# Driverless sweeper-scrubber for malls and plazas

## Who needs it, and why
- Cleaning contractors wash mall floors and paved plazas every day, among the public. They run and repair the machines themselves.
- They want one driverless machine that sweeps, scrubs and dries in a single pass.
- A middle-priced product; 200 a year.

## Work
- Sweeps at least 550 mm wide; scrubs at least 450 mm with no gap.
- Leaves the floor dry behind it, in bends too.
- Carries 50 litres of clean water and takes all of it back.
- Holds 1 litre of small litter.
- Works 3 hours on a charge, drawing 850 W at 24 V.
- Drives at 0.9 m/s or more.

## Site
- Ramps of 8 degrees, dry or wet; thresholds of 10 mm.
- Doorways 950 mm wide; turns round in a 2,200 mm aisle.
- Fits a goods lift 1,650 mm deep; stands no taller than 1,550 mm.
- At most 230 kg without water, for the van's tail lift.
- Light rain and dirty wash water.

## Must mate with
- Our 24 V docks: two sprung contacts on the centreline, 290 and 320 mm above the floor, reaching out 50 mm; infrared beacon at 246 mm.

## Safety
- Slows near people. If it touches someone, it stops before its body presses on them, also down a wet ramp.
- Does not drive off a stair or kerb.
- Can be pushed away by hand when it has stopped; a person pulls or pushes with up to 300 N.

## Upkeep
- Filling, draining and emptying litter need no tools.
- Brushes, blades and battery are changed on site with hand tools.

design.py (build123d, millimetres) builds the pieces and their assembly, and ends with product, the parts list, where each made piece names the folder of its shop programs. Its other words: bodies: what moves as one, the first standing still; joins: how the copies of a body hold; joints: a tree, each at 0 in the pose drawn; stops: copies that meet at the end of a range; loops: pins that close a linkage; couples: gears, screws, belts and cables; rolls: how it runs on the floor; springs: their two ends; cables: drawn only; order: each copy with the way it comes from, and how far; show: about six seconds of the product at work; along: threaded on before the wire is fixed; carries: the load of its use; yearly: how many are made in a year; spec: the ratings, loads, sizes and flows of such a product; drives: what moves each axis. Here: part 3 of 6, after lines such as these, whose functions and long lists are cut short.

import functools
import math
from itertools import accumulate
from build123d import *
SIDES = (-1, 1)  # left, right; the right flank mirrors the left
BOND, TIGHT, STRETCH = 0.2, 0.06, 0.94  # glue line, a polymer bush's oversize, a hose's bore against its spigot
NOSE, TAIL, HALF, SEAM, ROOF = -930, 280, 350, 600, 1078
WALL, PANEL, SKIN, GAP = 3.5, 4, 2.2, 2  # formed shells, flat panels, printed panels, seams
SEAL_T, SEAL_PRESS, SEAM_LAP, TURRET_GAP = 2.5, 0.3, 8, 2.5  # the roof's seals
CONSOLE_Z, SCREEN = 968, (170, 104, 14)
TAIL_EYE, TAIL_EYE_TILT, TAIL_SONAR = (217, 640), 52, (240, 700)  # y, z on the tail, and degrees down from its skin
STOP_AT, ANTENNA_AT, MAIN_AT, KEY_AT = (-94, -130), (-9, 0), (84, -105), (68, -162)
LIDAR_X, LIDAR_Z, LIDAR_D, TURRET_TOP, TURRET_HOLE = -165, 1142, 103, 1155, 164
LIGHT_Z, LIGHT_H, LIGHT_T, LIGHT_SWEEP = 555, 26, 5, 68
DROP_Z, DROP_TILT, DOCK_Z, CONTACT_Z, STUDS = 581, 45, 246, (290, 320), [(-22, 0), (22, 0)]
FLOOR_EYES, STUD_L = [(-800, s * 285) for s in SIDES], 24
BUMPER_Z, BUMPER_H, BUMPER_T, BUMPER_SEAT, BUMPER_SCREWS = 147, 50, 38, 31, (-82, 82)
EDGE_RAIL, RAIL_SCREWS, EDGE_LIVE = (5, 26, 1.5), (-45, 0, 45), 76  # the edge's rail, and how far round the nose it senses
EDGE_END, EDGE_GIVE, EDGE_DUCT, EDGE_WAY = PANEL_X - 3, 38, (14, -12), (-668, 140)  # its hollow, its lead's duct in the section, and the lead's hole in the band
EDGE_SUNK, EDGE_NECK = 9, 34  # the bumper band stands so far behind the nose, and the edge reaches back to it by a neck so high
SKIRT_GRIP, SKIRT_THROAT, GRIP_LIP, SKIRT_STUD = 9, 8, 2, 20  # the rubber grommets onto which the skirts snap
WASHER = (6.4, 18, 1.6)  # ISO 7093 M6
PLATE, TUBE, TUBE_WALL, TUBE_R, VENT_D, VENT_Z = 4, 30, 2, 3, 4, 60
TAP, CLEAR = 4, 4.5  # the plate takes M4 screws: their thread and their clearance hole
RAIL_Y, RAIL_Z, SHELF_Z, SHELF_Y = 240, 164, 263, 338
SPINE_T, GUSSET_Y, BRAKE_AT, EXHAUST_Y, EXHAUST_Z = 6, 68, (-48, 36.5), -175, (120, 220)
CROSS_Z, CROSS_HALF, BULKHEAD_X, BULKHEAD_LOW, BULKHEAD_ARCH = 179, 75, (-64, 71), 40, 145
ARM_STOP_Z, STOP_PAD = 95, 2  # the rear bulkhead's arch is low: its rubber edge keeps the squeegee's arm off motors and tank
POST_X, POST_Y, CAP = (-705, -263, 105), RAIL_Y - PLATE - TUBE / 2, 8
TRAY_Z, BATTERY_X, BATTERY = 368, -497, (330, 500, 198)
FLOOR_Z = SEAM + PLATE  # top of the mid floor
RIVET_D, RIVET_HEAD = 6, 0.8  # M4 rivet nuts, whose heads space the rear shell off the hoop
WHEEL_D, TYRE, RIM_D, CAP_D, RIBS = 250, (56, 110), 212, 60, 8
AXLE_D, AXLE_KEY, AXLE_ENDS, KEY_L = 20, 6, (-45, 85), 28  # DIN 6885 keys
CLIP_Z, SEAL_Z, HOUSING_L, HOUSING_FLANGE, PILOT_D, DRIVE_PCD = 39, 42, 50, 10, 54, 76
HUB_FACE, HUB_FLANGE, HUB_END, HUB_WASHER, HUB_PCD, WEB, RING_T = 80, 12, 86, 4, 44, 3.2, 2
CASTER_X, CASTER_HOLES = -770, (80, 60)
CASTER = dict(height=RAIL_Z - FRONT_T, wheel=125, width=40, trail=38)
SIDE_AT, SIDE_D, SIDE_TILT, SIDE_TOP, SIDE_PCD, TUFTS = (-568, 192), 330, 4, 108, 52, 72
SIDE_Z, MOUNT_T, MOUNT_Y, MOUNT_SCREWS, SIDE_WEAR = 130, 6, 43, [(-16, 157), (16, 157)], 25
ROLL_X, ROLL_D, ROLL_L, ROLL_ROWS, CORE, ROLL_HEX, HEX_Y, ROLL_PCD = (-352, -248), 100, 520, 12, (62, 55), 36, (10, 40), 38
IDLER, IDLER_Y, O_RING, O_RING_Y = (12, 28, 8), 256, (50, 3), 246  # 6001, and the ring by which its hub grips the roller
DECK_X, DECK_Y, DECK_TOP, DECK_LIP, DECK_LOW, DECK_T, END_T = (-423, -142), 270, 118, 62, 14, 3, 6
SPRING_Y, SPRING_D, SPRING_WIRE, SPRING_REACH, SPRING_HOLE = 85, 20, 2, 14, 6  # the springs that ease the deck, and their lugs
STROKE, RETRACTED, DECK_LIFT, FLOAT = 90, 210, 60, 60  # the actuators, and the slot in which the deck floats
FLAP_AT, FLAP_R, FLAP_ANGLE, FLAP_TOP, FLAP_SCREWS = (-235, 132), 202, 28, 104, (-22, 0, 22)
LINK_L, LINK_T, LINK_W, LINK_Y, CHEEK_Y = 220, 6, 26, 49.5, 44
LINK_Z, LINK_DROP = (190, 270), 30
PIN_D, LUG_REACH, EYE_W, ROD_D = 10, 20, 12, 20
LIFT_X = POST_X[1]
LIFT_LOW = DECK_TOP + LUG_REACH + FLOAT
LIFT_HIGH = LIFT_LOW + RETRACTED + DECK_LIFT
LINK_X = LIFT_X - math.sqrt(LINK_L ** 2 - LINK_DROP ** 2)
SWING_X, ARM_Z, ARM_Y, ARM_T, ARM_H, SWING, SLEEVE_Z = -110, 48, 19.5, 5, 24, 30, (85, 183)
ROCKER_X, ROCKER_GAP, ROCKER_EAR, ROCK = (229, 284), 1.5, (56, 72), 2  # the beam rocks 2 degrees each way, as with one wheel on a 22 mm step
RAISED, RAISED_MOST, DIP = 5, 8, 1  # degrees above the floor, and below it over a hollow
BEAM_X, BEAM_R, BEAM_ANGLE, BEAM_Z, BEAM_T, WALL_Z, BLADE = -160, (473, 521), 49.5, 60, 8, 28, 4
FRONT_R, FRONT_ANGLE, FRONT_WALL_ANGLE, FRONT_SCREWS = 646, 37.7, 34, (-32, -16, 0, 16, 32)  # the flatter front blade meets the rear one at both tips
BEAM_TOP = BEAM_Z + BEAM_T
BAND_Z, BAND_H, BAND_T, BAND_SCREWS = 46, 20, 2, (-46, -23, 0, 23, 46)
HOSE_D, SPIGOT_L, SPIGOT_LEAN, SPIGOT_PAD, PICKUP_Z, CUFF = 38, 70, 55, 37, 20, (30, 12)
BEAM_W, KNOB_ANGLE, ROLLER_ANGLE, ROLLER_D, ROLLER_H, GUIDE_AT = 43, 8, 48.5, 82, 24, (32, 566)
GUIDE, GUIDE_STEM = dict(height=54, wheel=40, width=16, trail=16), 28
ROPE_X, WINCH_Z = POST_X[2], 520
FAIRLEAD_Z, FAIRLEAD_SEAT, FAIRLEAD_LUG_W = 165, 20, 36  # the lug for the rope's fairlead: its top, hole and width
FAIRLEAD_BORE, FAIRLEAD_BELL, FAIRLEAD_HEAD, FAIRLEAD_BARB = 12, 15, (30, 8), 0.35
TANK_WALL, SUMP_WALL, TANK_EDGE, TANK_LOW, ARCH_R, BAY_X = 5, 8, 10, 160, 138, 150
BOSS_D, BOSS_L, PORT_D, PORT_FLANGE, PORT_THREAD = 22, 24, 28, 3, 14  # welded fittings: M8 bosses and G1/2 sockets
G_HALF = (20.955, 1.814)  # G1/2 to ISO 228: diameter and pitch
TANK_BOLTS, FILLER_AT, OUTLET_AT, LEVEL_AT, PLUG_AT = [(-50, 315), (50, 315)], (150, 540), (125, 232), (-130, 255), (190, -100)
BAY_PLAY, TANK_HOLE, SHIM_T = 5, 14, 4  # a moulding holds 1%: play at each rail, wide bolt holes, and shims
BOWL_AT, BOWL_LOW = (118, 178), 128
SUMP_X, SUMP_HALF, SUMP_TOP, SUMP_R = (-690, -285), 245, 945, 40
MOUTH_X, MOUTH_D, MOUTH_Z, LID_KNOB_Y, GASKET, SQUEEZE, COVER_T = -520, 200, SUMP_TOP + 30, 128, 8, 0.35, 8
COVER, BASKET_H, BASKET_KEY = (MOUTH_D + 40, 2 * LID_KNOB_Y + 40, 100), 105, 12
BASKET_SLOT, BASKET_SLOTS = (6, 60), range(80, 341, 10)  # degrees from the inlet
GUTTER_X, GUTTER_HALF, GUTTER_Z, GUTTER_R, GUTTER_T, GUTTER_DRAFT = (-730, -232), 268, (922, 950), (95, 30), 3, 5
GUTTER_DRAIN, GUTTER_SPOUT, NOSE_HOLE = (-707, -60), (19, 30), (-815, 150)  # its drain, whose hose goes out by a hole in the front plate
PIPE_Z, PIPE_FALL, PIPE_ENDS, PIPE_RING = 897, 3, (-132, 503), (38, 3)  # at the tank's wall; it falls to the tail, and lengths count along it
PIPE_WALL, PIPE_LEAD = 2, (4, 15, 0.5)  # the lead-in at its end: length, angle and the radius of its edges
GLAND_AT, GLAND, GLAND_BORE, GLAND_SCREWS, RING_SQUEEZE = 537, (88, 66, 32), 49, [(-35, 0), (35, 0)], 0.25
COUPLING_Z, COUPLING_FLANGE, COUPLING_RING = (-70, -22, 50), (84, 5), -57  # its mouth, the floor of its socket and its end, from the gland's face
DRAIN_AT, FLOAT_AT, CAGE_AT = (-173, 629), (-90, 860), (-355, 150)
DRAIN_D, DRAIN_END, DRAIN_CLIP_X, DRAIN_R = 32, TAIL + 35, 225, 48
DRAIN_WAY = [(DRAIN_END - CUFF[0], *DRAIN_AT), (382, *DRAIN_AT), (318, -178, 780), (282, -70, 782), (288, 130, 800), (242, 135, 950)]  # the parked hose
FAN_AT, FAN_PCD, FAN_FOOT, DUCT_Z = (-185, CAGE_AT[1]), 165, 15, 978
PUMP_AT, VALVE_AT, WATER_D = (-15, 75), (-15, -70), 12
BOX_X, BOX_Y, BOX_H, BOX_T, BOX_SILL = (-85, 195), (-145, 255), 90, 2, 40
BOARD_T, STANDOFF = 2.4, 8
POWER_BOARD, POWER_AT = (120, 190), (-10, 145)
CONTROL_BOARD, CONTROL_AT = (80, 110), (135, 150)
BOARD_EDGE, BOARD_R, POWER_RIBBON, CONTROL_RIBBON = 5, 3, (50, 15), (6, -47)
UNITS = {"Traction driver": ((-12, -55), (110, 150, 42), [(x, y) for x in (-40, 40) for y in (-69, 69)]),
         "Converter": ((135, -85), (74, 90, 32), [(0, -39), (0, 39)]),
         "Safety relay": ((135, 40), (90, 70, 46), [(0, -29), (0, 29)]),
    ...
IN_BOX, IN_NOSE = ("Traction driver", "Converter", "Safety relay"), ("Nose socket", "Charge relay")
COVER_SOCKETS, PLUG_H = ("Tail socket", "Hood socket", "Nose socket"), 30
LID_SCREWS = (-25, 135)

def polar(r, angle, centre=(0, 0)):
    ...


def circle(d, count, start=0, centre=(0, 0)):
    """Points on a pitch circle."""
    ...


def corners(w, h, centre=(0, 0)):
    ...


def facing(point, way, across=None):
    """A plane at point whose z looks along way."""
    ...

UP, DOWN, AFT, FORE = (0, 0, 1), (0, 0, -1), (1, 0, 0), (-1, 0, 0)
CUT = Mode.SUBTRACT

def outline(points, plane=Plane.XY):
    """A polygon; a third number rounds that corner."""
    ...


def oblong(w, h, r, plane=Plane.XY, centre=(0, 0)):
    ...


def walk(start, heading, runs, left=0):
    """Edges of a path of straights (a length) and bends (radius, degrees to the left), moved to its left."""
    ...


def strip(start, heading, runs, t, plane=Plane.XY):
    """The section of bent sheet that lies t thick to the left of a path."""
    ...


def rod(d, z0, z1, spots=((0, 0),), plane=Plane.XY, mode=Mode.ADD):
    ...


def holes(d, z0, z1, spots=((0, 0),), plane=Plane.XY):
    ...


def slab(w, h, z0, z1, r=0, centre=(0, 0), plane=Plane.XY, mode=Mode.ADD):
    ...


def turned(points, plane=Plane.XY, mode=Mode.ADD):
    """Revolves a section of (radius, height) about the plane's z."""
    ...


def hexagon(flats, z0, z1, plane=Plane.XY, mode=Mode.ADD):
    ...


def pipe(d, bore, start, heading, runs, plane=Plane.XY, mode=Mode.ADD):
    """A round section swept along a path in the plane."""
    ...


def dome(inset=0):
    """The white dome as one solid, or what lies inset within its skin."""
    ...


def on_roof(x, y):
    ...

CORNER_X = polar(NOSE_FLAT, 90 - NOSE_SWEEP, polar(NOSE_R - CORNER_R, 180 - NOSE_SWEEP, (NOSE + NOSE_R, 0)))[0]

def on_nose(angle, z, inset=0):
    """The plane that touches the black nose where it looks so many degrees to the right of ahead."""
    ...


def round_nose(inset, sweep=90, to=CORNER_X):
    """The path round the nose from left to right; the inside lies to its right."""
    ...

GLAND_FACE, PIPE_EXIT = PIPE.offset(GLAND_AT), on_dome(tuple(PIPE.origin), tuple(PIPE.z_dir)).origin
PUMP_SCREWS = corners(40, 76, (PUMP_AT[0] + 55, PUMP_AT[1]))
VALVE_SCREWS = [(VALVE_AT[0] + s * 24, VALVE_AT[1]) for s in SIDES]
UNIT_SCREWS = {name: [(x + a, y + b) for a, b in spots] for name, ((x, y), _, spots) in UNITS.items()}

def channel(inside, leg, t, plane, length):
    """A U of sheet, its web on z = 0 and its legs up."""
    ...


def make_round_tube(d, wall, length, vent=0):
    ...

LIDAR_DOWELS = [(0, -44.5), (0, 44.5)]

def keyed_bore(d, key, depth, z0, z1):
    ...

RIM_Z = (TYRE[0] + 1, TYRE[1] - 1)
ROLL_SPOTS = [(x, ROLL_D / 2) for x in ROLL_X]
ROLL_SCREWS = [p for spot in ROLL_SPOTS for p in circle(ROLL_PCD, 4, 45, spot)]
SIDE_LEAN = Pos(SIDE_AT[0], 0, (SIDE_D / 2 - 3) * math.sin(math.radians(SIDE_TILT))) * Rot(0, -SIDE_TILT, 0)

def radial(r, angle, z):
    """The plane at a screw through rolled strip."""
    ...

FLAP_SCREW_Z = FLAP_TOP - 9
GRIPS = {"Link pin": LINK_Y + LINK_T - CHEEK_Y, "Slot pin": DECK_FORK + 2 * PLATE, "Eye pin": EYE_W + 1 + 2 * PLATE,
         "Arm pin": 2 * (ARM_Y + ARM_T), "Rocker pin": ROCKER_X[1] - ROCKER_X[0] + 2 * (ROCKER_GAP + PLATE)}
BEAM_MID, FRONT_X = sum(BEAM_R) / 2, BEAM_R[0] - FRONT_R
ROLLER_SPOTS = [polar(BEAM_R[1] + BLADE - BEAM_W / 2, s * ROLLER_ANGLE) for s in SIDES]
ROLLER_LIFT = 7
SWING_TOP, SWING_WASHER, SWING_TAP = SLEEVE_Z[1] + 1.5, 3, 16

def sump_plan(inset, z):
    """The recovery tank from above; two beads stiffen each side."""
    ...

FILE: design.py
def gutter_body(inset, top=GUTTER_Z[1]):
    """The gutter's pan as a solid up to a height, or what lies inset within its skin."""
    (x0, x1), (low, high), draft = GUTTER_X, GUTTER_Z, math.radians(GUTTER_DRAFT)
    less = inset / math.cos(draft) + (high - top) * math.tan(draft)
    y, (front, back) = GUTTER_HALF - less, (r - less for r in GUTTER_R)
    with BuildPart() as body:
        extrude(outline([(x0 + less, -y, front), (x1 - less, -y, back), (x1 - less, y, back), (x0 + less, y, front)], facing((0, 0, top), DOWN)), top - low - inset, taper=GUTTER_DRAFT)
        fillet(body.faces().sort_by(Axis.Z)[0].edges(), 2 * GUTTER_T + 1 - inset)
    return body.part


def make_gutter():
    """Welded round the recovery tank's shoulder, and wider than the roof's opening all round: spill and rain leave by its drain, and miss the electrics."""
    low, high = GUTTER_Z
    with BuildPart() as gutter:
        add(gutter_body(0))
        add(gutter_body(GUTTER_T), mode=CUT)
        extrude(sump_plan(0, low), high - low, dir=UP, mode=CUT)
        holes(GUTTER_SPOUT[0], low, low + GUTTER_T, [GUTTER_DRAIN])
    return gutter.part


def make_gutter_spout():
    """Welded in flush with the gutter's floor."""
    return make_round_tube(GUTTER_SPOUT[0], 2, GUTTER_SPOUT[1])


def make_suction_pipe():
    """Welded into the tank above the full level. It ends just inside the tail, so that the rear shell comes off over it.
    That end has a lead-in with rounded edges to ISO 3601-2 for the coupling's O-ring, which goes on with silicone grease."""
    r, length, (lead_in, angle, blend) = HOSE_D / 2, PIPE_ENDS[1] - PIPE_ENDS[0], PIPE_LEAD
    with BuildPart() as tube:
        turned([(r - PIPE_WALL, 0), (r, 0), (r, length - lead_in, blend), (r - lead_in * math.tan(math.radians(angle)), length, blend), (r - PIPE_WALL, length)])
    return tube.part


def make_pipe_gland():
    """Bonded round the hole in the tail. It gives the coupling a flat seat, with a recess for an O-ring and two inserts."""
    (w, h, r), (bore, cord) = GLAND, O_RING
    with BuildPart() as gland:
        slab(w, h, -40, 0, r)
        add(GLAND_FACE.location.inverse() * dome(-BOND / 2), mode=CUT)
        holes(GLAND_BORE, -40, 0)
        holes(bore + 2 * cord, -cord * (1 - RING_SQUEEZE), 0)
        holes(5, -10, 0, GLAND_SCREWS)
    return gland.part


def make_pipe_coupling():
    """Its flange is screwed to the gland and takes the hose's pull. Its coned socket finds the pipe, which has 12 mm of end play in it."""
    (mouth, floor, end), r, barrel, cord = COUPLING_Z, HOSE_D / 2, GLAND_BORE / 2 - 0.5, PIPE_RING[1]
    (d, t), root, (near, far) = COUPLING_FLANGE, r + cord * (1 - RING_SQUEEZE), (COUPLING_RING + s * 0.7 * cord for s in SIDES)
    with BuildPart() as coupling:
        turned([(r - 2.5, end), (r - 1, end), (r, end - 1), (r, t + 3), (r + 3, t), (d / 2 - 0.5, t), (d / 2, t - 0.5), (d / 2, 0), (barrel, 0), (barrel, mouth + 0.5), (barrel - 0.5, mouth),
                (barrel - 1, mouth), (barrel - 1.5, mouth + 0.5), (r + 0.2, mouth + 7), (r + 0.2, near), (root, near), (root, far), (r + 0.2, far), (r + 0.2, floor), (r - 2.5, floor)])
        holes(CLEAR, 0, t, GLAND_SCREWS)
    return coupling.part


def make_drain_pipe():
    """Welded in level with the tank's floor. It ends outside the shell, where its hose is clamped on."""
    return make_round_tube(DRAIN_D, 3, DRAIN_END - SUMP_X[1] + SUMP_WALL)


DRAIN_PATH = Wire(FilletPolyline(*DRAIN_WAY, radius=DRAIN_R).edges())


def along_drain(length):
    """A plane across the drain hose, so far from its start, or below 0 from its mouth; its x points away from the tail."""
    share = length / DRAIN_PATH.length % 1
    return facing(DRAIN_PATH @ share, DRAIN_PATH % share, (1, 0, 0.2))


SADDLE_AT, CLIP_AT = 150, -42


def make_drain_clip(length):
    seat = along_drain(length)
    with BuildPart() as clip:
        rod(HOSE_D + 12, -7, 7, plane=seat)
        slab(96, 30, -7, 7, centre=(-48, 0), plane=seat)
        holes(HOSE_D, -8, 8, plane=seat)
        slab(30, HOSE_D - 4, -8, 8, centre=(15, 0), plane=seat, mode=CUT)
        add(dome(-BOND / 2), mode=CUT)
    return clip.part


def make_hose_saddle():
    """Bonded to the tail; holds the top of the drain hose's bow."""
    return make_drain_clip(SADDLE_AT)


def make_hose_clip():
    """Bonded to the tail; parks the drain hose's mouth above the full level of the tank."""
    return make_drain_clip(CLIP_AT)


# ======== Electronics
BOX_SIZE, BOX_AT = (BOX_X[1] - BOX_X[0], BOX_Y[1] - BOX_Y[0]), (sum(BOX_X) / 2, sum(BOX_Y) / 2)
BOARD_SPOTS = [p for size, centre in ((POWER_BOARD, POWER_AT), (CONTROL_BOARD, CONTROL_AT)) for p in corners(size[0] - 2 * BOARD_EDGE, size[1] - 2 * BOARD_EDGE, centre)]
BOX_SCREW_Z = BOX_H - 11


def make_electronics_box():
    """Aluminium tray; the looms enter over its low front wall."""
    (w, h), t = BOX_SIZE, BOX_T
    local = lambda spots: [(x - BOX_AT[0], y - BOX_AT[1]) for x, y in spots]
    with BuildPart() as box:
        channel(w - 2 * t, BOX_H, t, Plane.XZ, h - 4 * t - 2)
        channel(h - 2 * t, BOX_H - t, t, Plane.YZ, w - 4 * t - 2)
        slab(h - 50, 100, -w / 2 - 1, -w / 2 + t + 1, 8, (0, BOX_SILL + 50), Plane.YZ, CUT)
        with BuildSketch(Plane.YZ.offset(w / 2)):
            with Locations((0, 48)):
                with GridLocations(20, 1, 15, 1):
                    SlotOverall(44, 6, rotation=90)
        extrude(amount=-t, mode=CUT)
        holes(5.4, -h, h, [(x - BOX_AT[0], BOX_SCREW_Z) for x in LID_SCREWS], Plane.XZ)  # for M4 clinch nuts
        holes(CLEAR, 0, t, local(p for name in IN_BOX for p in UNIT_SCREWS[name]))
        holes(4.2, 0, t, local(BOARD_SPOTS))
        holes(18, 0, t, local([(POST_X[2], POST_Y)]))
    return box.part


def make_box_lid():
    (w, h), t = BOX_SIZE, BOX_T
    with BuildPart() as lid:
        channel(h, 24, t, Plane.YZ, w - 12)
        holes(CLEAR, -h, h, [(x - BOX_AT[0], BOX_H + t - BOX_SCREW_Z) for x in LID_SCREWS], Plane.XZ)
    return lid.part


def make_board(size):
    with BuildPart() as board:
        slab(*size, 0, BOARD_T, BOARD_R)
        holes(3.2, 0, BOARD_T, corners(size[0] - 2 * BOARD_EDGE, size[1] - 2 * BOARD_EDGE))
    return board.part


def make_power_board():
    return make_board(POWER_BOARD)


def make_control_board():
    return make_board(CONTROL_BOARD)


# ======== Bought parts, drawn simply to their catalogue sizes
HEADS = {"ISO4762": {3: (5.5, 3), 4: (7, 4), 5: (8.5, 5), 6: (10, 6), 8: (13, 8), 10: (16, 10)},
         "ISO7380": {4: (7.6, 2.2), 5: (9.5, 2.75), 6: (10.5, 3.3), 8: (14, 4.4)}, "TAPPING": {4.2: (8, 3.5)}}


@functools.cache
def make_screw(standard):
    kind, size = standard.split()
    d, length = map(float, size.lstrip("M").split("x"))
    across, high = HEADS[kind][d]
    crown = [(across / 2, high - d / 10), (across / 2 - d / 10, high)] if kind == "ISO4762" else [(across / 2, high * 0.15), (across * 0.4, high * 0.55), (across * 0.22, high)]
    with BuildPart() as screw:
        turned([(0, -length), (d * 0.4, -length), (d / 2, d / 10 - length), (d / 2, 0), (across / 2, 0), *crown, (0, high)])
        hexagon(across * (0.46 if kind == "ISO4762" else 0.32), high * 0.45, high + 1, mode=CUT)
    return screw.part


def make_nut(d, flats, high):
    with BuildPart() as nut:
        hexagon(flats, 0, high)
        holes(d, 0, high)
    return nut.part


def make_flange_nut():
    with BuildPart() as nut:
        rod(10, 0, 1)
        hexagon(7, 1, 5.7)
        holes(TAP, 0, 5.7)
    return nut.part


def make_ring(bore, d, high, z=0):
    with BuildPart() as ring_:
        rod(d, z, z + high)
        if bore:
            holes(bore, z, z + high)
    return ring_.part


def make_o_ring(bore, cord):
    with BuildPart() as o_ring:
        Torus((bore + cord) / 2, cord / 2)
    return o_ring.part


SPRING_Z = (DECK_TOP + SPRING_REACH + SPRING_HOLE / 2, LIFT_HIGH + LUG_REACH - SPRING_REACH - SPRING_HOLE / 2)  # where its hooks bear

def make_deck_spring():
    """An extension spring with a hook at each end, as it is stretched. Its coils are drawn as a tube."""
    r, inside = (SPRING_D - SPRING_WIRE) / 2, SPRING_D / 2 - SPRING_WIRE
    low, high = (z - s * math.sqrt(inside ** 2 - (PLATE / 2) ** 2) for z, s in zip(SPRING_Z, SIDES))
    with BuildPart() as spring:
        add(make_ring(2 * inside - 0.2, SPRING_D + 0.2, high - low - 12, low + 6))
        for z, s in ((low, -1), (high, 1)):
            pipe(SPRING_WIRE, 0, (r, z - 8 * s), 90 * s, [8, (r, 150 * s)], Plane.YZ)
    return spring.part


def make_clip(bore, d, t, gap):
    with BuildPart() as clip:
        add(make_ring(bore, d, t))
        slab(d, gap, 0, t, centre=(d / 2, 0), mode=CUT)
    return clip.part


def make_bush(bore, d, flange, t, length):
    r = (d + TIGHT) / 2
    with BuildPart() as bush:
        turned([(bore / 2 + 0.03, -t), (flange / 2, -t), (flange / 2, 0), (r, 0), (r, length), (bore / 2 + 0.03, length)])
    return bush.part


def make_fairlead():
    """Snaps into its lug from below. The rope follows the squeegee's swing round its bell mouth, and pulls the actuator along its rod."""
    (head, h), r, barb = FAIRLEAD_HEAD, FAIRLEAD_SEAT / 2 - 0.05, FAIRLEAD_SEAT / 2 + FAIRLEAD_BARB
    with BuildPart() as fairlead:
        turned([(0, -PLATE - h), (head / 2, -PLATE - h), (head / 2, -PLATE), (r, -PLATE), (r, 0.5), (barb, 0.5), (r - 0.5, PLATE), (0, PLATE)])
        Torus(FAIRLEAD_BORE / 2 + FAIRLEAD_BELL, FAIRLEAD_BELL, mode=Mode.INTERSECT)
    return fairlead.part


def make_key():
    with BuildPart() as key:
        with BuildSketch(Plane.YZ):
            SlotOverall(KEY_L, AXLE_KEY, rotation=90)
        extrude(amount=AXLE_KEY)
    return key.part


def make_drive_motor():
    """Planetary gearbox, brushless motor, brake with the lever for its release cable, and encoder."""
    with BuildPart() as motor:
        turned([(17.3, -6.5), (PILOT_D / 2, -6.5), (PILOT_D / 2, -4), (45, -4), (46, -5), (46, -86), (40, -90), (40, -178), (37, -180), (37, -207), (30, -207),
                (30, -229, 4), (0, -229), (0, -53), (17.3, -53)])
        holes(8, -20, -4, circle(DRIVE_PCD, 4, 45))
        holes(8, -47, 47, [(0, -16)], Plane.XZ)  # for the key that closes the output's clamp hub
        slab(26, 14, -174, -140, 3, (-42, 0))
        slab(24, 6, -206.5, -200, 2, (BRAKE_AT[0] + 4, 0))
    return motor.part


def make_drive_output():
    with BuildPart() as output:
        rod(34, -52, -6.5)
        keyed_bore(AXLE_D, AXLE_KEY, 2.8, -47, -6.5)
    return output.part


def make_hub_cap():
    """A plug whose two ribs grip in the wheel's collar."""
    r, top = CAP_D / 2, RIM_Z[1] - 2
    with BuildPart() as cap:
        turned([(0, top), (r - 1.5, top), (r, top - 1.5), (r, top - 4), (r + 0.6, top - 4.5), (r, top - 5.5), (r + 0.6, top - 6), (r - 0.5, top - 7), (r - 3, top - 7), (r - 3, top - 2.5), (0, top - 2.5)])
    return cap.part


def make_caster_fork(height, wheel, width, trail, crown):
    top, y, t = height - crown * 0.08 - 0.3, width / 2 + 1.5, wheel / 32 + 0.5
    with BuildPart() as fork:
        rod(crown, top - crown * 0.2, top)
        for side in SIDES:
            extrude(outline([(-crown * 0.28, top - crown * 0.1), (crown * 0.28, top - crown * 0.1), (trail + wheel * 0.13, wheel * 0.54), (trail + wheel * 0.1, wheel * 0.38, wheel * 0.08),
                             (trail - wheel * 0.12, wheel * 0.38, wheel * 0.08)], Plane.XZ.offset(side * (y + t / 2))), t / 2, both=True)
        rod(wheel / 8, -y - t - 2, y + t + 2, [(trail, wheel / 2)], Plane.XZ)
        holes(crown / 4 + 0.2, top - crown * 0.2, top)
    return fork.part


def make_caster_wheel(height, wheel, width, trail):
    r, w = wheel / 2, width / 2
    with BuildPart() as tread:
        turned([(r / 8 + 0.1, -w - 1), (r * 0.3, -w - 1), (r * 0.4, -w * 0.6), (r * 0.7, -w * 0.6), (r * 0.76, -w), (r, -w, w * 0.3), (r, w, w * 0.3), (r * 0.76, w),
                (r * 0.7, w * 0.6), (r * 0.4, w * 0.6), (r * 0.3, w + 1), (r / 8 + 0.1, w + 1)], facing((trail, 0, r), (0, 1, 0)))
    return tread.part


CASTER_CROWN, GUIDE_CROWN = 72, 30


def make_caster_plate():
    top = CASTER["height"]
    with BuildPart() as plate:
        slab(100, 85, top - 5, top, 8)
        rod(60, top - CASTER_CROWN * 0.08, top)
        rod(CASTER_CROWN / 4, top - 20, top)
        holes(9, top - 5, top, corners(*CASTER_HOLES))
    return plate.part


def make_guide_stem():
    """Screwed up or down in the beam to set the blades, then locked by its knob."""
    top = GUIDE["height"]
    with BuildPart() as stem:
        hexagon(19, top - GUIDE_CROWN * 0.08, top)
        rod(GUIDE_CROWN / 4, top - 8, top)
        rod(8, top, top + GUIDE_STEM)
    return stem.part


def make_star_knob(stud, d=50, high=26, screw=8):
    grip = high / 2 + 1
    with BuildPart() as knob:
        rod(0.4 * d, 0, high)
        with BuildSketch(Plane.XY.offset(high - grip)) as star:
            Circle(d / 2)
            with PolarLocations(0.58 * d, 5):
                Circle(0.22 * d, mode=CUT)
            fillet(star.vertices(), 0.06 * d)
        extrude(amount=grip)
        rod(screw, -stud, 0) if stud else holes(screw, 0, 20)
    return knob.part


def make_side_motor():
    with BuildPart() as motor:
        turned([(6.2, -3), (16, -3), (16, 0), (31, 0), (31, 56), (28, 58), (28, 118, 5), (0, 118), (0, 21), (6.2, 21)])
        holes(5, 0, 10, circle(SIDE_PCD, 4, 45))
        rod(12, 20, 34, [(0, 104)], Plane.YZ)
    return motor.part


SIDE_SHAFT = 36


def make_side_shaft():
    with BuildPart() as shaft:
        rod(12, -SIDE_SHAFT, 20)
        slab(4, 12, -SIDE_SHAFT, -12, centre=(6.5, 0), mode=CUT)
        holes(6, -SIDE_SHAFT, 14 - SIDE_SHAFT)
    return shaft.part


def make_side_brush():
    """A hub with a D-bore, and two rows of splayed tufts."""
    end = SIDE_Z - SIDE_SHAFT
    with BuildPart() as bore:
        rod(12.1, end, 160)
        slab(4, 12, end, 160, centre=(6.55, 0), mode=CUT)
    with BuildPart() as brush:
        turned([(3.3, end - 6), (62, end - 6), (74, SIDE_TOP - 8), (70, SIDE_TOP), (20, SIDE_TOP + 4), (18, SIDE_Z - 12), (3.3, SIDE_Z - 12)])
        add(bore.part, mode=CUT)
        tufts = []
        for count, root, tip in ((TUFTS, (64, SIDE_TOP - 11), (SIDE_D / 2 - 3, 2.2)), (TUFTS // 2, (52, SIDE_TOP - 16), (SIDE_D / 2 - 38, 0))):
            for a in (360 * (k + 0.5) / count for k in range(count)):
                p, q = (Vector(*polar(r, a), z) for r, z in (root, tip))
                tufts.append(Solid.make_cone(2, 3.2, (q - p).length, facing(p, q - p)))
        add(tufts)
    return brush.part


def make_roller_motor():
    """The fixed part of a drum motor: flange, hollow shaft for the lead, and stator with its gearing. z runs along the roller."""
    end = ROLL_L / 2
    with BuildPart() as motor:
        turned([(0, 60), (23, 60), (23, end - 10), (10, end - 10), (10, end + 2), (25, end + 2), (25, DECK_Y), (10, DECK_Y), (10, DECK_Y + 7), (9, DECK_Y + 8), (0, DECK_Y + 8)])
        holes(5, DECK_Y - 7, DECK_Y, circle(ROLL_PCD, 4, 45))
    return motor.part


def make_roller_drum():
    """Turns inside the roller's core, and drives it by its hexagon."""
    r, end = CORE[1] / 2 - 0.2, ROLL_L / 2
    with BuildPart() as drum:
        turned([(0, HEX_Y[1]), (r - 2, HEX_Y[1]), (r, HEX_Y[1] + 4), (r, end - 2), (10.1, end - 2), (10.1, end - 9.8), (23.2, end - 9.8), (23.2, 59.8), (0, 59.8)])
        hexagon(ROLL_HEX, HEX_Y[0] + 4, HEX_Y[1])
        chamfer(drum.faces().sort_by(Axis.Z)[0].edges(), 3)
    return drum.part


def make_roller_brush():
    """Its rows of tufts are drawn as straight strips."""
    end, root, tip = ROLL_L / 2, CORE[0] / 2 - 1, ROLL_D / 2 - 0.1
    with BuildPart() as brush:
        with BuildSketch():
            Circle(CORE[0] / 2)
            with PolarLocations((root + tip) / 2, ROLL_ROWS):
                Rectangle(tip - root, 6)
        extrude(amount=end, both=True)
        holes(CORE[1], -end, HEX_Y[0])
        holes(CORE[1], HEX_Y[1], end)
        hexagon(ROLL_HEX + 0.4, *HEX_Y, mode=CUT)
    return brush.part


def make_actuator():
    """Hangs from its eye at the origin; the motor lies beside the tube."""
    with BuildPart() as case:
        rod(ROD_D, -EYE_W / 2, EYE_W / 2, plane=Plane.XZ)
        slab(ROD_D, EYE_W, -17, 0)
        slab(82, 40, -50, -16, 19, (20, 0))
        rod(36, 25 - RETRACTED, -50)
        rod(38, -132, -50, [(40, 0)])
        holes(ROD_D + 0.3, 25 - RETRACTED, -58)
        holes(PIN_D + 0.05, -EYE_W, EYE_W, plane=Plane.XZ)
    return case.part


def make_actuator_rod():
    with BuildPart() as ram:
        rod(ROD_D, -11, RETRACTED - 65)
        for side in SIDES:
            slab(ROD_D, ROD_D, -11, 17, centre=(0, side * (EYE_W + ROD_D) / 2), mode=CUT)
        holes(PIN_D + 0.05, -EYE_W, EYE_W, plane=Plane.XZ)
    return ram.part


def make_pad(w, h, t):
    with BuildPart() as pad:
        slab(w, h, 0, t, 3)
    return pad.part


def make_fan_mount():
    with BuildPart() as mount:
        rod(20, 0, FAN_FOOT)
        rod(6, -12, 0)
        holes(6, FAN_FOOT - 8, FAN_FOOT)
    return mount.part


def make_insert():
    with BuildPart() as insert:
        rod(BOSS_D, -BOSS_L, 0)
        holes(8, 3 - BOSS_L, 0)
    return insert.part


def make_rivet_nut():
    """z = 0 is the face of its head. It is drawn before it is set."""
    with BuildPart() as nut:
        turned([(TAP / 2, 0), (4.5, 0), (4.5, -RIVET_HEAD), (RIVET_D / 2, -RIVET_HEAD), (RIVET_D / 2, -11), (TAP / 2, -11)])
    return nut.part


def make_clinch_nut():
    with BuildPart() as nut:
        turned([(2, -0.9), (2.7, -0.9), (2.7, 0), (3.95, 0), (3.95, 2), (2, 2)])
    return nut.part


def make_way_trim(w, h):
    """Rubber channel round a way through the mid floor; z = 0 is the floor's underside."""
    with BuildPart() as trim:
        slab(w + 0.4, h + 0.4, 0, PLATE, 14)
        for z in (-2, PLATE):
            slab(w + 8, h + 8, z, z + 2, 18)
        slab(w - 4, h - 4, -2, PLATE + 2, 12, mode=CUT)
    return trim.part


def make_edge_trim(t, length):
    """Rubber channel that grips the edge of a sheet; z = 0 is that edge."""
    with BuildPart() as trim:
        slab(t + 4, length, -6, STOP_PAD)
        slab(t - 0.4, length, -6, 0, mode=CUT)
    return trim.part


def make_nozzle():
    """Its flat fan wets the floor ahead of the front roller."""
    with BuildPart() as nozzle:
        rod(10, -12, 0)
        hexagon(14, 0, 6)
        rod(8, 6, 24)
        holes(5, -12, 24)
    return nozzle.part


WATER_Z = OUTLET_AT[1]
ALONG_X = Plane.YZ  # its z runs to the tail
ALONG_Y = facing((0, 0, 0), (0, 1, 0))


def make_strainer():
    """Angle tap and bowl strainer in one, on a G1/2 union. The tap's lever and the bowl hang below the tank, where a hand reaches them from behind."""
    x, y, low = BOWL_AT[0] - BAY_X + PORT_FLANGE, BOWL_AT[1] - OUTLET_AT[0], BOWL_LOW - WATER_Z
    with BuildPart() as strainer:
        rod(G_HALF[0], 0, PORT_THREAD, plane=ALONG_X)
        hexagon(30, -14, 0, ALONG_X)
        rod(22, x, -14, plane=ALONG_X)
        rod(26, -18, 14, [(x, 0)])
        rod(20, 0, y, [(x, 0)], ALONG_Y)
        rod(38, low, 14, [(x, y)])
        rod(WATER_D, x - 39, x, [(y, 0)], ALONG_X)
        rod(10, low + 18, -18, [(x, 0)])
        slab(44, 10, low + 14, low + 18, 4, (x + 16, 0))
        holes(8, x - 4, PORT_THREAD, plane=ALONG_X)
        holes(7, 0, y, [(x, 0)], ALONG_Y)
        holes(32, low + 3, 8, [(x, y)])
        holes(8, x - 39, x, [(y, 0)], ALONG_X)
    return strainer.part


def make_pump():
    z = WATER_Z - CROSS_Z
    with BuildPart() as pump:
        slab(60, 60, z - 36, z + 24, 10)
        rod(56, 30, 118, [(0, z - 6)], ALONG_X)
        rod(WATER_D, -52, 52, [(0, -z)], ALONG_Y)
        slab(56, 92, 0, 4, 6, (55, 0))
        slab(44, 36, 4, z - 20, 4, (55, 0))
        holes(8, -52, 52, [(0, -z)], ALONG_Y)
        holes(CLEAR, 0, 4, [(x - PUMP_AT[0], y - PUMP_AT[1]) for x, y in PUMP_SCREWS])
    return pump.part


VALVE_OUTLETS = (-9, 9)


def make_valve():
    """One inlet, and an outlet for each nozzle."""
    z = WATER_Z - CROSS_Z
    with BuildPart() as valve:
        slab(62, 24, 0, 4, 6)
        slab(32, 40, 4, z + 12, 5)
        slab(30, 34, z + 12, z + 52, 8)
        rod(WATER_D, 0, 42, [(0, -z)], ALONG_Y)
        rod(8, -34, 0, [(y, z) for y in VALVE_OUTLETS], ALONG_X)
        holes(8, -12, 42, [(0, -z)], ALONG_Y)
        holes(5, -34, 0, [(y, z) for y in VALVE_OUTLETS], ALONG_X)
        holes(CLEAR, 0, 4, [(x - VALVE_AT[0], 0) for x, _ in VALVE_SCREWS])
    return valve.part


def make_feed_hose():
    (x, y), x0, r = PUMP_AT, BOWL_AT[0] - 20, 35
    with BuildPart() as hose:
        pipe(WATER_D + 5, WATER_D * STRETCH, (x0, BOWL_AT[1]), 180, [x0 - x - r, (r, 90), BOWL_AT[1] - r - y - 32], Plane.XY.offset(WATER_Z))
    return hose.part


def make_float_switch():
    with BuildPart() as switch:
        turned([(0, -80), (7.5, -80, 3), (7.5, -36), (4, -36), (4, -PORT_THREAD), (G_HALF[0] / 2, -PORT_THREAD), (G_HALF[0] / 2, 0), (0, 0)])
        hexagon(27, 0, 8)
    return switch.part


def make_drain_plug():
    """Its wings turn by hand, and are low enough to clear the lifted squeegee."""
    with BuildPart() as plug:
        rod(G_HALF[0], -PORT_THREAD, 0)
        rod(28, 0, 8)
        slab(60, 7, 3, 15, 3)
    return plug.part


def make_filler():
    with BuildPart() as filler:
        pipe(48, 42, (-8, 0), 0, [18, (32, 90), 22], Plane.XZ)
        rod(62, 0, 4, plane=ALONG_X)
        holes(42, -1, 5, plane=ALONG_X)
    return filler.part


def make_cap(d, depth):
    with BuildPart() as cap:
        turned([(0, 0), (d / 2, 0), (d / 2, -depth), (d / 2 + 4, -depth), (d / 2 + 4, 4, 2), (0, 4)])
    return cap.part


def make_fitting(hole, flange, bore):
    """Goes through a tank's wall."""
    with BuildPart() as fitting:
        turned([(bore / 2, -12), (hole / 2, -12), (hole / 2, 0), (flange / 2, 0), (flange / 2, PORT_FLANGE), (bore / 2, PORT_FLANGE)])
    return fitting.part


def make_grommet(hole):
    """Its groove takes the chassis' plate, from z = 0 up."""
    r = hole / 2
    with BuildPart() as grommet:
        turned([(r - 1.5, -2), (r + 2, -2), (r + 2, 0), (r, 0), (r, PLATE), (r + 2, PLATE), (r + 2, PLATE + 2), (r - 1.5, PLATE + 2)])
    return grommet.part


def make_skirt_grommet():
    """A steel sleeve in its bore takes the nut's load."""
    r, high = SKIRT_GRIP / 2, PLATE + 2 * GRIP_LIP
    return make_turned([(CLEAR / 2, 0), (r + 3.5, 0), (r + 3.5, GRIP_LIP - 0.5), (r + 2, GRIP_LIP), (r, GRIP_LIP), (r, high - GRIP_LIP), (r + 2, high - GRIP_LIP),
                        (r + 3.5, high - GRIP_LIP + 0.5), (r + 3.5, high), (CLEAR / 2, high)])


def make_basket():
    """It seats only with its key in the mouth's notch, and then its inlet faces the suction pipe. Its floor is 10 above the full level.
    The air leaves by slots in its wall, ten times the pipe's bore; toward the fan's inlet the wall is shut."""
    r, h = MOUTH_D / 2 - 2, BASKET_H
    inlet = PIPE_Z + (SUMP_X[1] - MOUTH_X - r) * math.tan(math.radians(PIPE_FALL)) - MOUTH_Z
    with BuildPart() as basket:
        turned([(0, -h), (r, -h), (r, 0), (r + 8, 0), (r + 8, 1), (r - 1, 1), (r - 1, 1 - h), (0, 1 - h)])
        rod(BASKET_KEY - 1, -15, 0, [(-r - 1, 0)])
        holes(HOSE_D + 4, r - 10, r + 1, [(0, inlet)], ALONG_X)
        for angle in BASKET_SLOTS:
            slab(*BASKET_SLOT[::-1], -3, 1, 2, plane=radial(r, angle, -h / 2), mode=CUT)
        holes(8, -h, 1 - h, [p for k in (1, 2, 3, 4) for p in circle(42 * k, 6 * k)])
    return basket.part


def make_float_cage():
    """A ball in this cage shuts the fan's inlet when the tank is full."""
    z = DUCT_Z - SUMP_TOP
    with BuildPart() as cage:
        turned([(0, -115), (30, -115), (30, -10), (32, -10), (32, 0), (40, 0), (40, 4), (24, 4), (24, z + 20, 8), (0, z + 20)])
        rod(HOSE_D, 0, 50, [(0, z)], ALONG_X)
        holes(54, -112, -4)
        holes(32, -4, z + 16)
        holes(32, 0, 50, [(0, z)], ALONG_X)
        for plane in (Plane.XZ, Plane.YZ):
            slab(26, 80, -35, 35, 6, (0, -60), plane, CUT)
    return cage.part


FAN_Z, FAN_OUT = FLOOR_Z + FAN_FOOT, (50, 137)


def make_fan():
    with BuildPart() as fan:
        turned([(0, 0), (FAN_PCD / 2 + 9, 0), (FAN_PCD / 2 + 9, 4), (50, 4), (50, 102), (73, 102, 6), (73, 172, 10), (HOSE_D / 2, 172), (HOSE_D / 2, 202), (16, 202), (16, 160), (68, 160), (68, 114), (0, 114)])
        rod(44, 30, 95, [FAN_OUT], Plane.XZ)
        holes(38, 20, 95, [FAN_OUT], Plane.XZ)
        holes(6.6, 0, 4, circle(FAN_PCD, 3))
    return fan.part


def make_muffler():
    with BuildPart() as muffler:
        turned([(22 * STRETCH, 0), (25, 0), (25, 18), (35, 24), (35, 140, 4), (19, 140), (19, 21), (22 * STRETCH, 21)])
    return muffler.part


def make_fan_hose():
    x0, r = CAGE_AT[0] + 28, 50
    with BuildPart() as hose:
        pipe(HOSE_D + 6, HOSE_D * STRETCH, (x0, DUCT_Z), 0, [FAN_AT[0] - r - x0, (r, -90), DUCT_Z - r - FAN_Z - 176], Plane.XZ.offset(-FAN_AT[1]))
    return hose.part


ELBOW_BEND, ELBOW_SOCKET, ELBOW_RUNS = Plane((0, 0, 0), UP, FORE), 22, [(40, PIPE_FALL - 90), 8]
ELBOW_PATH = ELBOW_BEND * Wire(walk((0, 0), 0, ELBOW_RUNS))
ELBOW_END = facing(ELBOW_PATH @ 1, ELBOW_PATH % 1).offset(CUFF[0] + 2)


def make_suction_elbow():
    """A socket for the coupling, and a 38 mm spigot for the hose's cuff."""
    with BuildPart() as elbow:
        pipe(HOSE_D + 6, HOSE_D - 4, (-ELBOW_SOCKET, 0), 0, [ELBOW_SOCKET, *ELBOW_RUNS], ELBOW_BEND)
        holes(HOSE_D + 0.1, -ELBOW_SOCKET, 0)
        rod(HOSE_D, -CUFF[0] - 2, 0, plane=ELBOW_END)
        holes(HOSE_D - 4, -CUFF[0] - 2, 0, plane=ELBOW_END)
    return elbow.part


def make_hose_cuff():
    """The end of a vacuum hose; z = 0 is the end of the spigot that it is pushed over."""
    (grip, neck), r = CUFF, HOSE_D / 2
    with BuildPart() as cuff:
        turned([(r * STRETCH, -grip), (r + 4, -grip), (r + 4, 0), (r + 3, neck), (r - 2, neck), (r - 2, 0), (r * STRETCH, 0)])
    return cuff.part


def make_drain_hose():
    """Taken out of its clips it reaches a drain in the floor. Only its bow is drawn corrugated."""
    start, mouth = along_drain(0), along_drain(-0.01)
    with BuildPart() as hose:
        sweep(Face(Wire.make_circle(HOSE_D / 2, start)), DRAIN_PATH)
        for length in range(CUFF[0] + 8, SADDLE_AT - 10, 10):
            turned([(0, -2), (17, -2), (21.5, -1.5), (21.5, 1.5), (17, 2), (0, 2)], along_drain(length))
        rod(HOSE_D + 4, -CUFF[0], 0.5, plane=mouth)
        sweep(Face(Wire.make_circle(DRAIN_D * STRETCH / 2, start)), DRAIN_PATH, mode=CUT)
        holes(DRAIN_D, -5, 1, plane=mouth)
    return hose.part


def make_pipe_clip():
    """The drain pipe snaps down into it."""
    z = DRAIN_AT[1] - FLOOR_Z
    with BuildPart() as clip:
        rod(DRAIN_D + 5, -8, 8, [(0, z)], ALONG_X)
        slab(16, 16, 0, z)
        holes(DRAIN_D, -8, 8, [(0, z)], ALONG_X)
        split(bisect_by=Plane.XY.offset(z + 4.5), keep=Keep.BOTTOM)
        holes(CLEAR, 0, z)
        holes(8, 3, z)
    return clip.part


def make_shim():
    """A slotted pack, pushed down over its bolt."""
    with BuildPart() as shim:
        slab(30, 50, 0, SHIM_T, 3, (0, 10))
        slab(9, 30, 0, SHIM_T, 4.4, (0, -10.5), mode=CUT)
    return shim.part


BATTERY_PLUG = (BATTERY[0] / 2 + 22, -205, 165)


def make_battery():
    (w, length, h), (x, y, z) = BATTERY, BATTERY_PLUG
    with BuildPart() as battery:
        slab(w, length, 0, h, 12)
        slab(30, 64, z - 14, z + 14, 3, (x - 15, y))
        for side in SIDES:
            for grip in (-95, 95):
                slab(90, 26, length / 2 - 20, length / 2, 10, (grip, 0), facing((0, 0, h - 45), (0, side, 0)), CUT)
    return battery.part


def make_unit(name, fins=0):
    """A housing on a flange, with its covered terminals on top of its front edge."""
    _, (w, length, h), screws = UNITS[name]
    with BuildPart() as unit:
        slab(w, length, 0, 3, 4)
        slab(w, length - 24, 3, h - 8, 4)
        slab(12, length - 34, h - 8, h, 1, (8 - w / 2, 0))
        for k in range(fins):
            slab(w - 26, 2.5, h - 8, h, centre=(9, (length - 36) * (k / (fins - 1) - 0.5)))
        holes(CLEAR, 0, 3, screws)
    return unit.part


def make_brake_release():
    """Its lever stays past centre, where it holds both brakes open by their cables and breaks the stop circuit."""
    h = UNITS["Brake release"][1][2]
    with BuildPart() as release:
        add(make_unit("Brake release"))
        slab(8, 16, h - 8, h + 50, 2, (12, 0))
        slab(18, 22, h + 50, h + 120, 8, (12, 0))
    return release.part


def make_cover_socket():
    """Its leads enter at both ends."""
    _, (w, length, h), screws = UNITS["Tail socket"]
    with BuildPart() as socket:
        slab(w, length, 0, 3, 4)
        slab(w, length - 24, 3, h, 4)
        slab(w - 8, length - 32, h - 12, h, 2, mode=CUT)
        slab(6, 4, h - 12, h, centre=(8, length / 2 - 17))
        holes(CLEAR, 0, 3, screws)
    return socket.part


def make_cover_plug():
    """Keyed and latched; all the leads of one cover end in it."""
    _, (w, length, h), _ = UNITS["Tail socket"]
    with BuildPart() as plug:
        slab(w - 8, length - 32, h - 12, h, 2)
        slab(6.4, 4.4, h - 12, h, centre=(8, length / 2 - 17), mode=CUT)
        slab(w, length - 24, h, h + PLUG_H, 6)
    return plug.part


def make_lidar():
    r = LIDAR_D / 2
    with BuildPart() as lidar:
        turned([(0, 0), (r, 0), (r, 13), (r - 4, 13), (r - 4, 53), (r, 53), (r, 73, 3), (0, 73)])
        holes(6, 0, 9)
        holes(4.1, 0, 7, LIDAR_DOWELS)
    return lidar.part


def make_turned(points):
    with BuildPart() as part:
        turned(points)
    return part.part


def make_turret_seal():
    """Sits under the turret's edge, and grips the lidar's foot; z = 0 is the turret's top."""
    r, out = LIDAR_D / 2 - SEAL_PRESS, LIDAR_D / 2 + TURRET_GAP
    return make_turned([(r, 0), (out, 0), (out, -2.4), (out + 5, -2.4), (out + 5, -4.4), (r + 1.5, -4.4), (r, -2.4)])


def make_switch(d, depth, head, grip=None):
    """A panel switch: threaded barrel below z = 0, turned head above it, and a flat key or lever."""
    with BuildPart() as switch:
        turned([(0, -depth), (d / 2, -depth), (d / 2, 0), *head, (0, head[-1][1])])
        if grip:
            slab(grip[0], grip[1], -grip[2] / 2, grip[2] / 2, 4, (0, head[-1][1] + grip[1] / 2 - 2), Plane.XZ)
    return switch.part


def make_camera(w, h, depth):
    with BuildPart() as camera:
        slab(w, h, -depth, 0, 4)
        turned([(0, -1), (6, -1), (9, 0), (0, 0)], mode=CUT)
    return camera.part


def make_depth_camera():
    with BuildPart() as camera:
        slab(90, 25, 0, 25, 11)
        holes(12, 24, 25, [(-30, 0), (-8, 0), (18, 0), (34, 0)])
        holes(3, 0, 6, [(-22.5, 0), (22.5, 0)])
    return camera.part


def make_corner_sonar():
    with BuildPart() as sonar:
        slab(19.6, 49.6, -10, 0, 9)
        slab(26, 58, 0, 2, 12)
        rod(20, 2, 4, [(0, -13), (0, 13)])
        holes(13, 2.5, 4, [(0, -13), (0, 13)])
    return sonar.part


def make_nose_sonar():
    with BuildPart() as sonar:
        turned([(0, -20), (8.9, -20), (8.9, 0), (14, 0), (14, 1.5), (12, 2.5), (0, 2.5)])
        holes(9, 1, 2.5, [(0, -6), (0, 6)])
    return sonar.part


def make_drop_sensor():
    """Its window is in the slanted chin, and sees the floor 580 ahead of the nose and 785 ahead of the castor. From full speed the robot stops in 445 on a wet floor."""
    chin = 12 * math.tan(math.radians(90 - DROP_TILT))
    with BuildPart() as sensor:
        slab(29.6, 11.6, -14, 0, 3)
        extrude(outline([(-8, 0), (-8, 2), (chin - 8, 14), (8, 14, 2), (8, 0)], Plane.YZ), 18, both=True)
    return sensor.part


def make_flat_sonar():
    return make_turned([(0, -4), (8.9, -4), (8.9, 0), (19, 0), (19, 3), (11, 9, 3), (0, 9)])


def make_tail_camera():
    """Its window is in the slanted chin and looks 45 degrees down: it sees the squeegee, and the floor from there to 4 m behind."""
    chin = polar(30, TAIL_EYE_TILT, (-14, 2))
    window = facing((0, *polar(15, TAIL_EYE_TILT, (-14, 2))), (0, *polar(1, TAIL_EYE_TILT + 90)))
    with BuildPart() as camera:
        extrude(outline([(-14, 0), (-14, 2), chin, (14, chin[1], 5), (14, 0)], Plane.YZ), 16, both=True)
        rod(17.8, -4, 0)
        slab(26, 20, -1, 0, 4, plane=window, mode=CUT)
    return camera.part


def make_lug_terminal():
    with BuildPart() as lug:
        rod(13, 0, LUG_T)
        slab(14, 6, 0, LUG_T, centre=(7, 0))
        rod(7, 12, 24, [(0, 3.5)], ALONG_X)
        holes(6.4, 0, LUG_T)
    return lug.part


def make_contact():
    with BuildPart() as contact:
        slab(74, 20, 0, 4, 4)
        rod(6, -STUD_L, 0, STUDS)
    return contact.part


def make_screen():
    with BuildPart() as screen:
        slab(*SCREEN[:2], 0, SCREEN[2], 4)
    return screen.part


def make_light_tape():
    with BuildPart() as tape:
        extrude(strip(*round_nose(PANEL + BOND, LIGHT_SWEEP), -2, Plane.XY.offset(LIGHT_Z - 8)), 16, dir=UP)
    return tape.part


def bumper_section(plane, share=1):
    """x points away from the nose, y up."""
    t, h = BUMPER_T * share, BUMPER_H / 2 * (0.6 + 0.4 * share)
    neck = [(0, EDGE_NECK / 2), (-EDGE_SUNK, EDGE_NECK / 2), (-EDGE_SUNK, -EDGE_NECK / 2), (0, -EDGE_NECK / 2)]
    return outline([(0, -h), (t * 0.7, -h, t / 4), (t * 0.8, -h * 0.35), (t, -h * 0.3, t / 8), (t, h * 0.3, t / 8), (t * 0.8, h * 0.35), (t * 0.7, h, t / 4), (0, h), *neck], plane)


def round_edge(section, sweep_angle=90, mode=Mode.ADD):
    """Sweeps a section along the bumper band: all the way, or so far to each side."""
    start, heading, runs = round_nose(-BOND, sweep_angle, EDGE_END if sweep_angle == 90 else CORNER_X)
    plane = Plane((*start, BUMPER_Z), (*polar(1, heading + 90), 0), (*polar(1, heading), 0))
    sweep(section(plane), Pos(0, 0, BUMPER_Z) * Wire(walk(start, heading, runs)), mode=mode)


def rail_section(plane):
    deep, h, t = EDGE_RAIL
    half = [(0, h / 2), (deep, h / 2), (deep, h / 2 - 4), (deep - t, h / 2 - 4), (deep - t, h / 2 - t), (t, h / 2 - t)]
    return outline([*((x - EDGE_SUNK, y) for x, y in half), *((x - EDGE_SUNK, -y) for x, y in half[::-1])], plane)


def make_edge_rail():
    """A C of aluminium, screwed to the band before the rubber's foot is drawn into it."""
    with BuildPart() as rail:
        round_edge(rail_section)
        for angle in BUMPER_SCREWS + RAIL_SCREWS:
            holes(CLEAR, -1, 3, plane=on_nose(angle, BUMPER_Z, EDGE_SUNK))
    return rail.part


def make_safety_edge():
    """Hollow: its contact strips meet after 3 mm, and it gives 35 more. Only its solid ends, which don't sense, are screwed through.
    A duct in them takes the lead out at the right, and holds the end resistor at the left."""
    (deep, h, _), t = EDGE_RAIL, BUMPER_T
    back = deep + 2 - EDGE_SUNK
    half = [(back, h / 2), (3.5, h / 2), (3.5, 20), (t * 0.7 - 3.5, 20), (t * 0.8 - 3.5, 6), (back + EDGE_GIVE, 4)]
    with BuildPart() as edge:
        round_edge(bumper_section)
        round_edge(lambda plane: Face(Wire.make_circle(2.5, plane.shift_origin(plane.from_local_coords(EDGE_DUCT)))), mode=CUT)
        round_edge(lambda plane: outline([*((x, -y) for x, y in half), *half[::-1]], plane), EDGE_LIVE, CUT)
        round_edge(lambda plane: oblong(9, h - 14, 0, plane, (-EDGE_SUNK, 0)), EDGE_LIVE, CUT)
        round_edge(rail_section, mode=CUT)
        for angle in BUMPER_SCREWS:
            holes(CLEAR, -EDGE_SUNK - 1, t + 1, plane=on_nose(angle, BUMPER_Z))
            holes(9, BUMPER_SEAT, t + 2, plane=on_nose(angle, BUMPER_Z))
    return edge.part


def make_edge_cap():
    """In its pocket the edge's lead turns in to the band."""
    with BuildPart() as cap:
        loft([bumper_section(Plane.YZ.offset(x), share) for x, share in ((0, 1), (24, 0.9), (48, 0.4))], ruled=True)
        slab(2 * EDGE_DUCT[0] + 8, EDGE_NECK - 4, 0, 29, 3, plane=Plane.YZ, mode=CUT)
    return cap.part


# ======== Places
HERE = Location()
AXLES = [facing((0, s * RAIL_Y, WHEEL_D / 2), (0, s, 0)) for s in SIDES]
LINK_TILT = Rot(0, math.degrees(math.asin(LINK_DROP / LINK_L)), 0)
LINKS = [Pos(LINK_X, 0, z) * LINK_TILT for z in LINK_Z]
PIVOTS = [(x, z - drop) for z in LINK_Z for x, drop in ((LINK_X, 0), (LIFT_X, LINK_DROP))]  # lower front, lower rear, upper front, upper rear
ARM = Pos(SWING_X, 0, ARM_Z) * Rot(0, -RAISED, 0) * Pos(-SWING_X, 0, -ARM_Z)  # lifts the squeegee off the floor
BEAM = ARM * Pos(BEAM_X, 0, 0)
FRONT = BEAM * Pos(FRONT_X, 0, 0)
SPIGOT = Plane(BEAM * Pos(BEAM_MID, 0, BEAM_TOP) * Rot(0, SPIGOT_LEAN, 0))
FLAPS = [Pos(FLAP_AT[0], s * FLAP_AT[1]) * Rot(0, 0, s * 90) for s in SIDES]
ROLLS = [facing((x, 0, z), (0, 1, 0)) for x, z in ROLL_SPOTS]  # front, rear

BROOMS = [Pos(0, s * SIDE_AT[1], 0) * SIDE_LEAN * Rot(0, 0, 90 - 90 * s) for s in SIDES]
# Each panel switch: its seat, and how far the curved shell holds its nut off
SWITCHES = {"Stop button": (on_roof(*STOP_AT).offset(0.35), 0.75), "Main switch": (on_roof(*MAIN_AT), 0.5), "Key switch": (on_roof(*KEY_AT), 0.5), "Antenna": (on_roof(*ANTENNA_AT), 0.4)}
BOARD_Z = FLOOR_Z + STANDOFF
FILLER, ELBOW = Pos(TAIL, *FILLER_AT), GLAND_FACE.offset(COUPLING_Z[2]).location
LID_SEAT = MOUTH_Z + GASKET * (1 - SQUEEZE)


def across(x, y, z, side=1):
    """A plane on a cross pin's axis, y from the middle, that looks to that side."""
    return facing((x, side * y, z), (0, side, 0))


def at(plane, spots, z=0, way=UP):
    """Planes at spots of a plane or place, z above it."""
    return [Plane((plane.location if isinstance(plane, Plane) else plane) * facing((*spot, z), way).location) for spot in spots]


def put(piece, *places):
    return [(place.location if isinstance(place, Plane) else place) * piece for place in places]


ORIGIN = [(0, 0)]
DOOR_Y, CONTACT_NUT, LUG_T = DECK_Y + END_T, PANEL + 0.45 + WASHER[2], 1.5
LUGS = [p for z in CONTACT_Z for p in at(on_nose(0, z), STUDS[1:], -CONTACT_NUT - 5.2, DOWN)]  # each is clamped between two nuts, with no plastic in the joint
PINS = {"Link pin": [across(x, CHEEK_Y, z, s) for x, z in PIVOTS for s in SIDES],
        "Slot pin": [across(LIFT_X, -GRIPS["Slot pin"] / 2, LIFT_LOW)],
        "Eye pin": [across(LIFT_X, -GRIPS["Eye pin"] / 2, LIFT_HIGH)],
        "Arm pin": [Plane(ARM * across(x, -GRIPS["Arm pin"] / 2, ARM_Z).location) for x in (SWING_X, ROPE_X)],
        "Rocker pin": [Plane(ARM * facing((ROCKER_X[1] + ROCKER_GAP + PLATE, 0, ARM_Z), FORE, UP).location)]}
ROCKER_BUSHES = [Plane(ARM * facing((x, 0, ARM_Z), way).location) for x, way in zip(ROCKER_X, (AFT, FORE))]
# Each screw: its standard, and a plane under each head
SCREWS = {
    "Drive bolt": ("ISO4762 M8x25", [p for axle in AXLES for p in at(axle, circle(DRIVE_PCD, 4, 45), HOUSING_FLANGE)]),
    "Axle bolt": ("ISO4762 M8x20", [axle.offset(HUB_END + HUB_WASHER) for axle in AXLES]),
    "Wheel bolt": ("ISO4762 M6x16", [p for axle in AXLES for p in at(axle, circle(HUB_PCD, 4, 45), HUB_FACE + WEB + RING_T)]),
    "Caster bolt": ("ISO4762 M8x25", at(HERE, corners(*CASTER_HOLES, (CASTER_X, 0)), RAIL_Z)),
    "Side motor screw": ("ISO4762 M5x14", [p for broom in BROOMS for p in at(broom, circle(SIDE_PCD, 4, 45), SIDE_Z - MOUNT_T, DOWN)]),
    "Side brush screw": ("ISO4762 M6x16", [at(broom, ORIGIN, SIDE_Z - SIDE_SHAFT - 6, DOWN)[0] for broom in BROOMS]),
    "Side mount screw": ("ISO4762 M6x14", [Plane(broom * across(u, MOUNT_Y + MOUNT_T + WASHER[2], z, -1).location) for broom in BROOMS for u, z in MOUNT_SCREWS]),
    "Roller motor screw": ("ISO4762 M5x12", [across(x, DOOR_Y, z) for x, z in ROLL_SCREWS]),
    "Idler screw": ("ISO4762 M6x12", [across(x, DOOR_Y + WASHER[2], z, -1) for x, z in ROLL_SPOTS]),
    "Flap screw": ("ISO7380 M4x10", [Plane(flap * radial(FLAP_R + BLADE + BAND_T, a, FLAP_SCREW_Z).location) for flap in FLAPS for a in FLAP_SCREWS]),
    "Blade screw": ("ISO7380 M4x10", [*(Plane(FRONT * radial(FRONT_R - BLADE - BAND_T - 0.03, a, BAND_Z).location * Rot(180, 0, 0)) for a in FRONT_SCREWS),
                                      *(Plane(BEAM * radial(BEAM_R[1] + BLADE + BAND_T, a, BAND_Z).location) for a in BAND_SCREWS)]),
    "Roller screw": ("ISO7380 M6x35", at(BEAM, ROLLER_SPOTS, BEAM_TOP + ROLLER_LIFT + ROLLER_H - 2.1)),
    "Swing screw": ("ISO4762 M8x16", at(HERE, [(SWING_X, 0)], SWING_TOP + SWING_WASHER)),
    "Winch bolt": ("ISO4762 M10x35", [across(ROPE_X, EYE_W / 2 + PLATE, WINCH_Z)]),
    "Pump screw": ("ISO4762 M4x8", at(HERE, PUMP_SCREWS + VALVE_SCREWS, CROSS_Z + 4)),
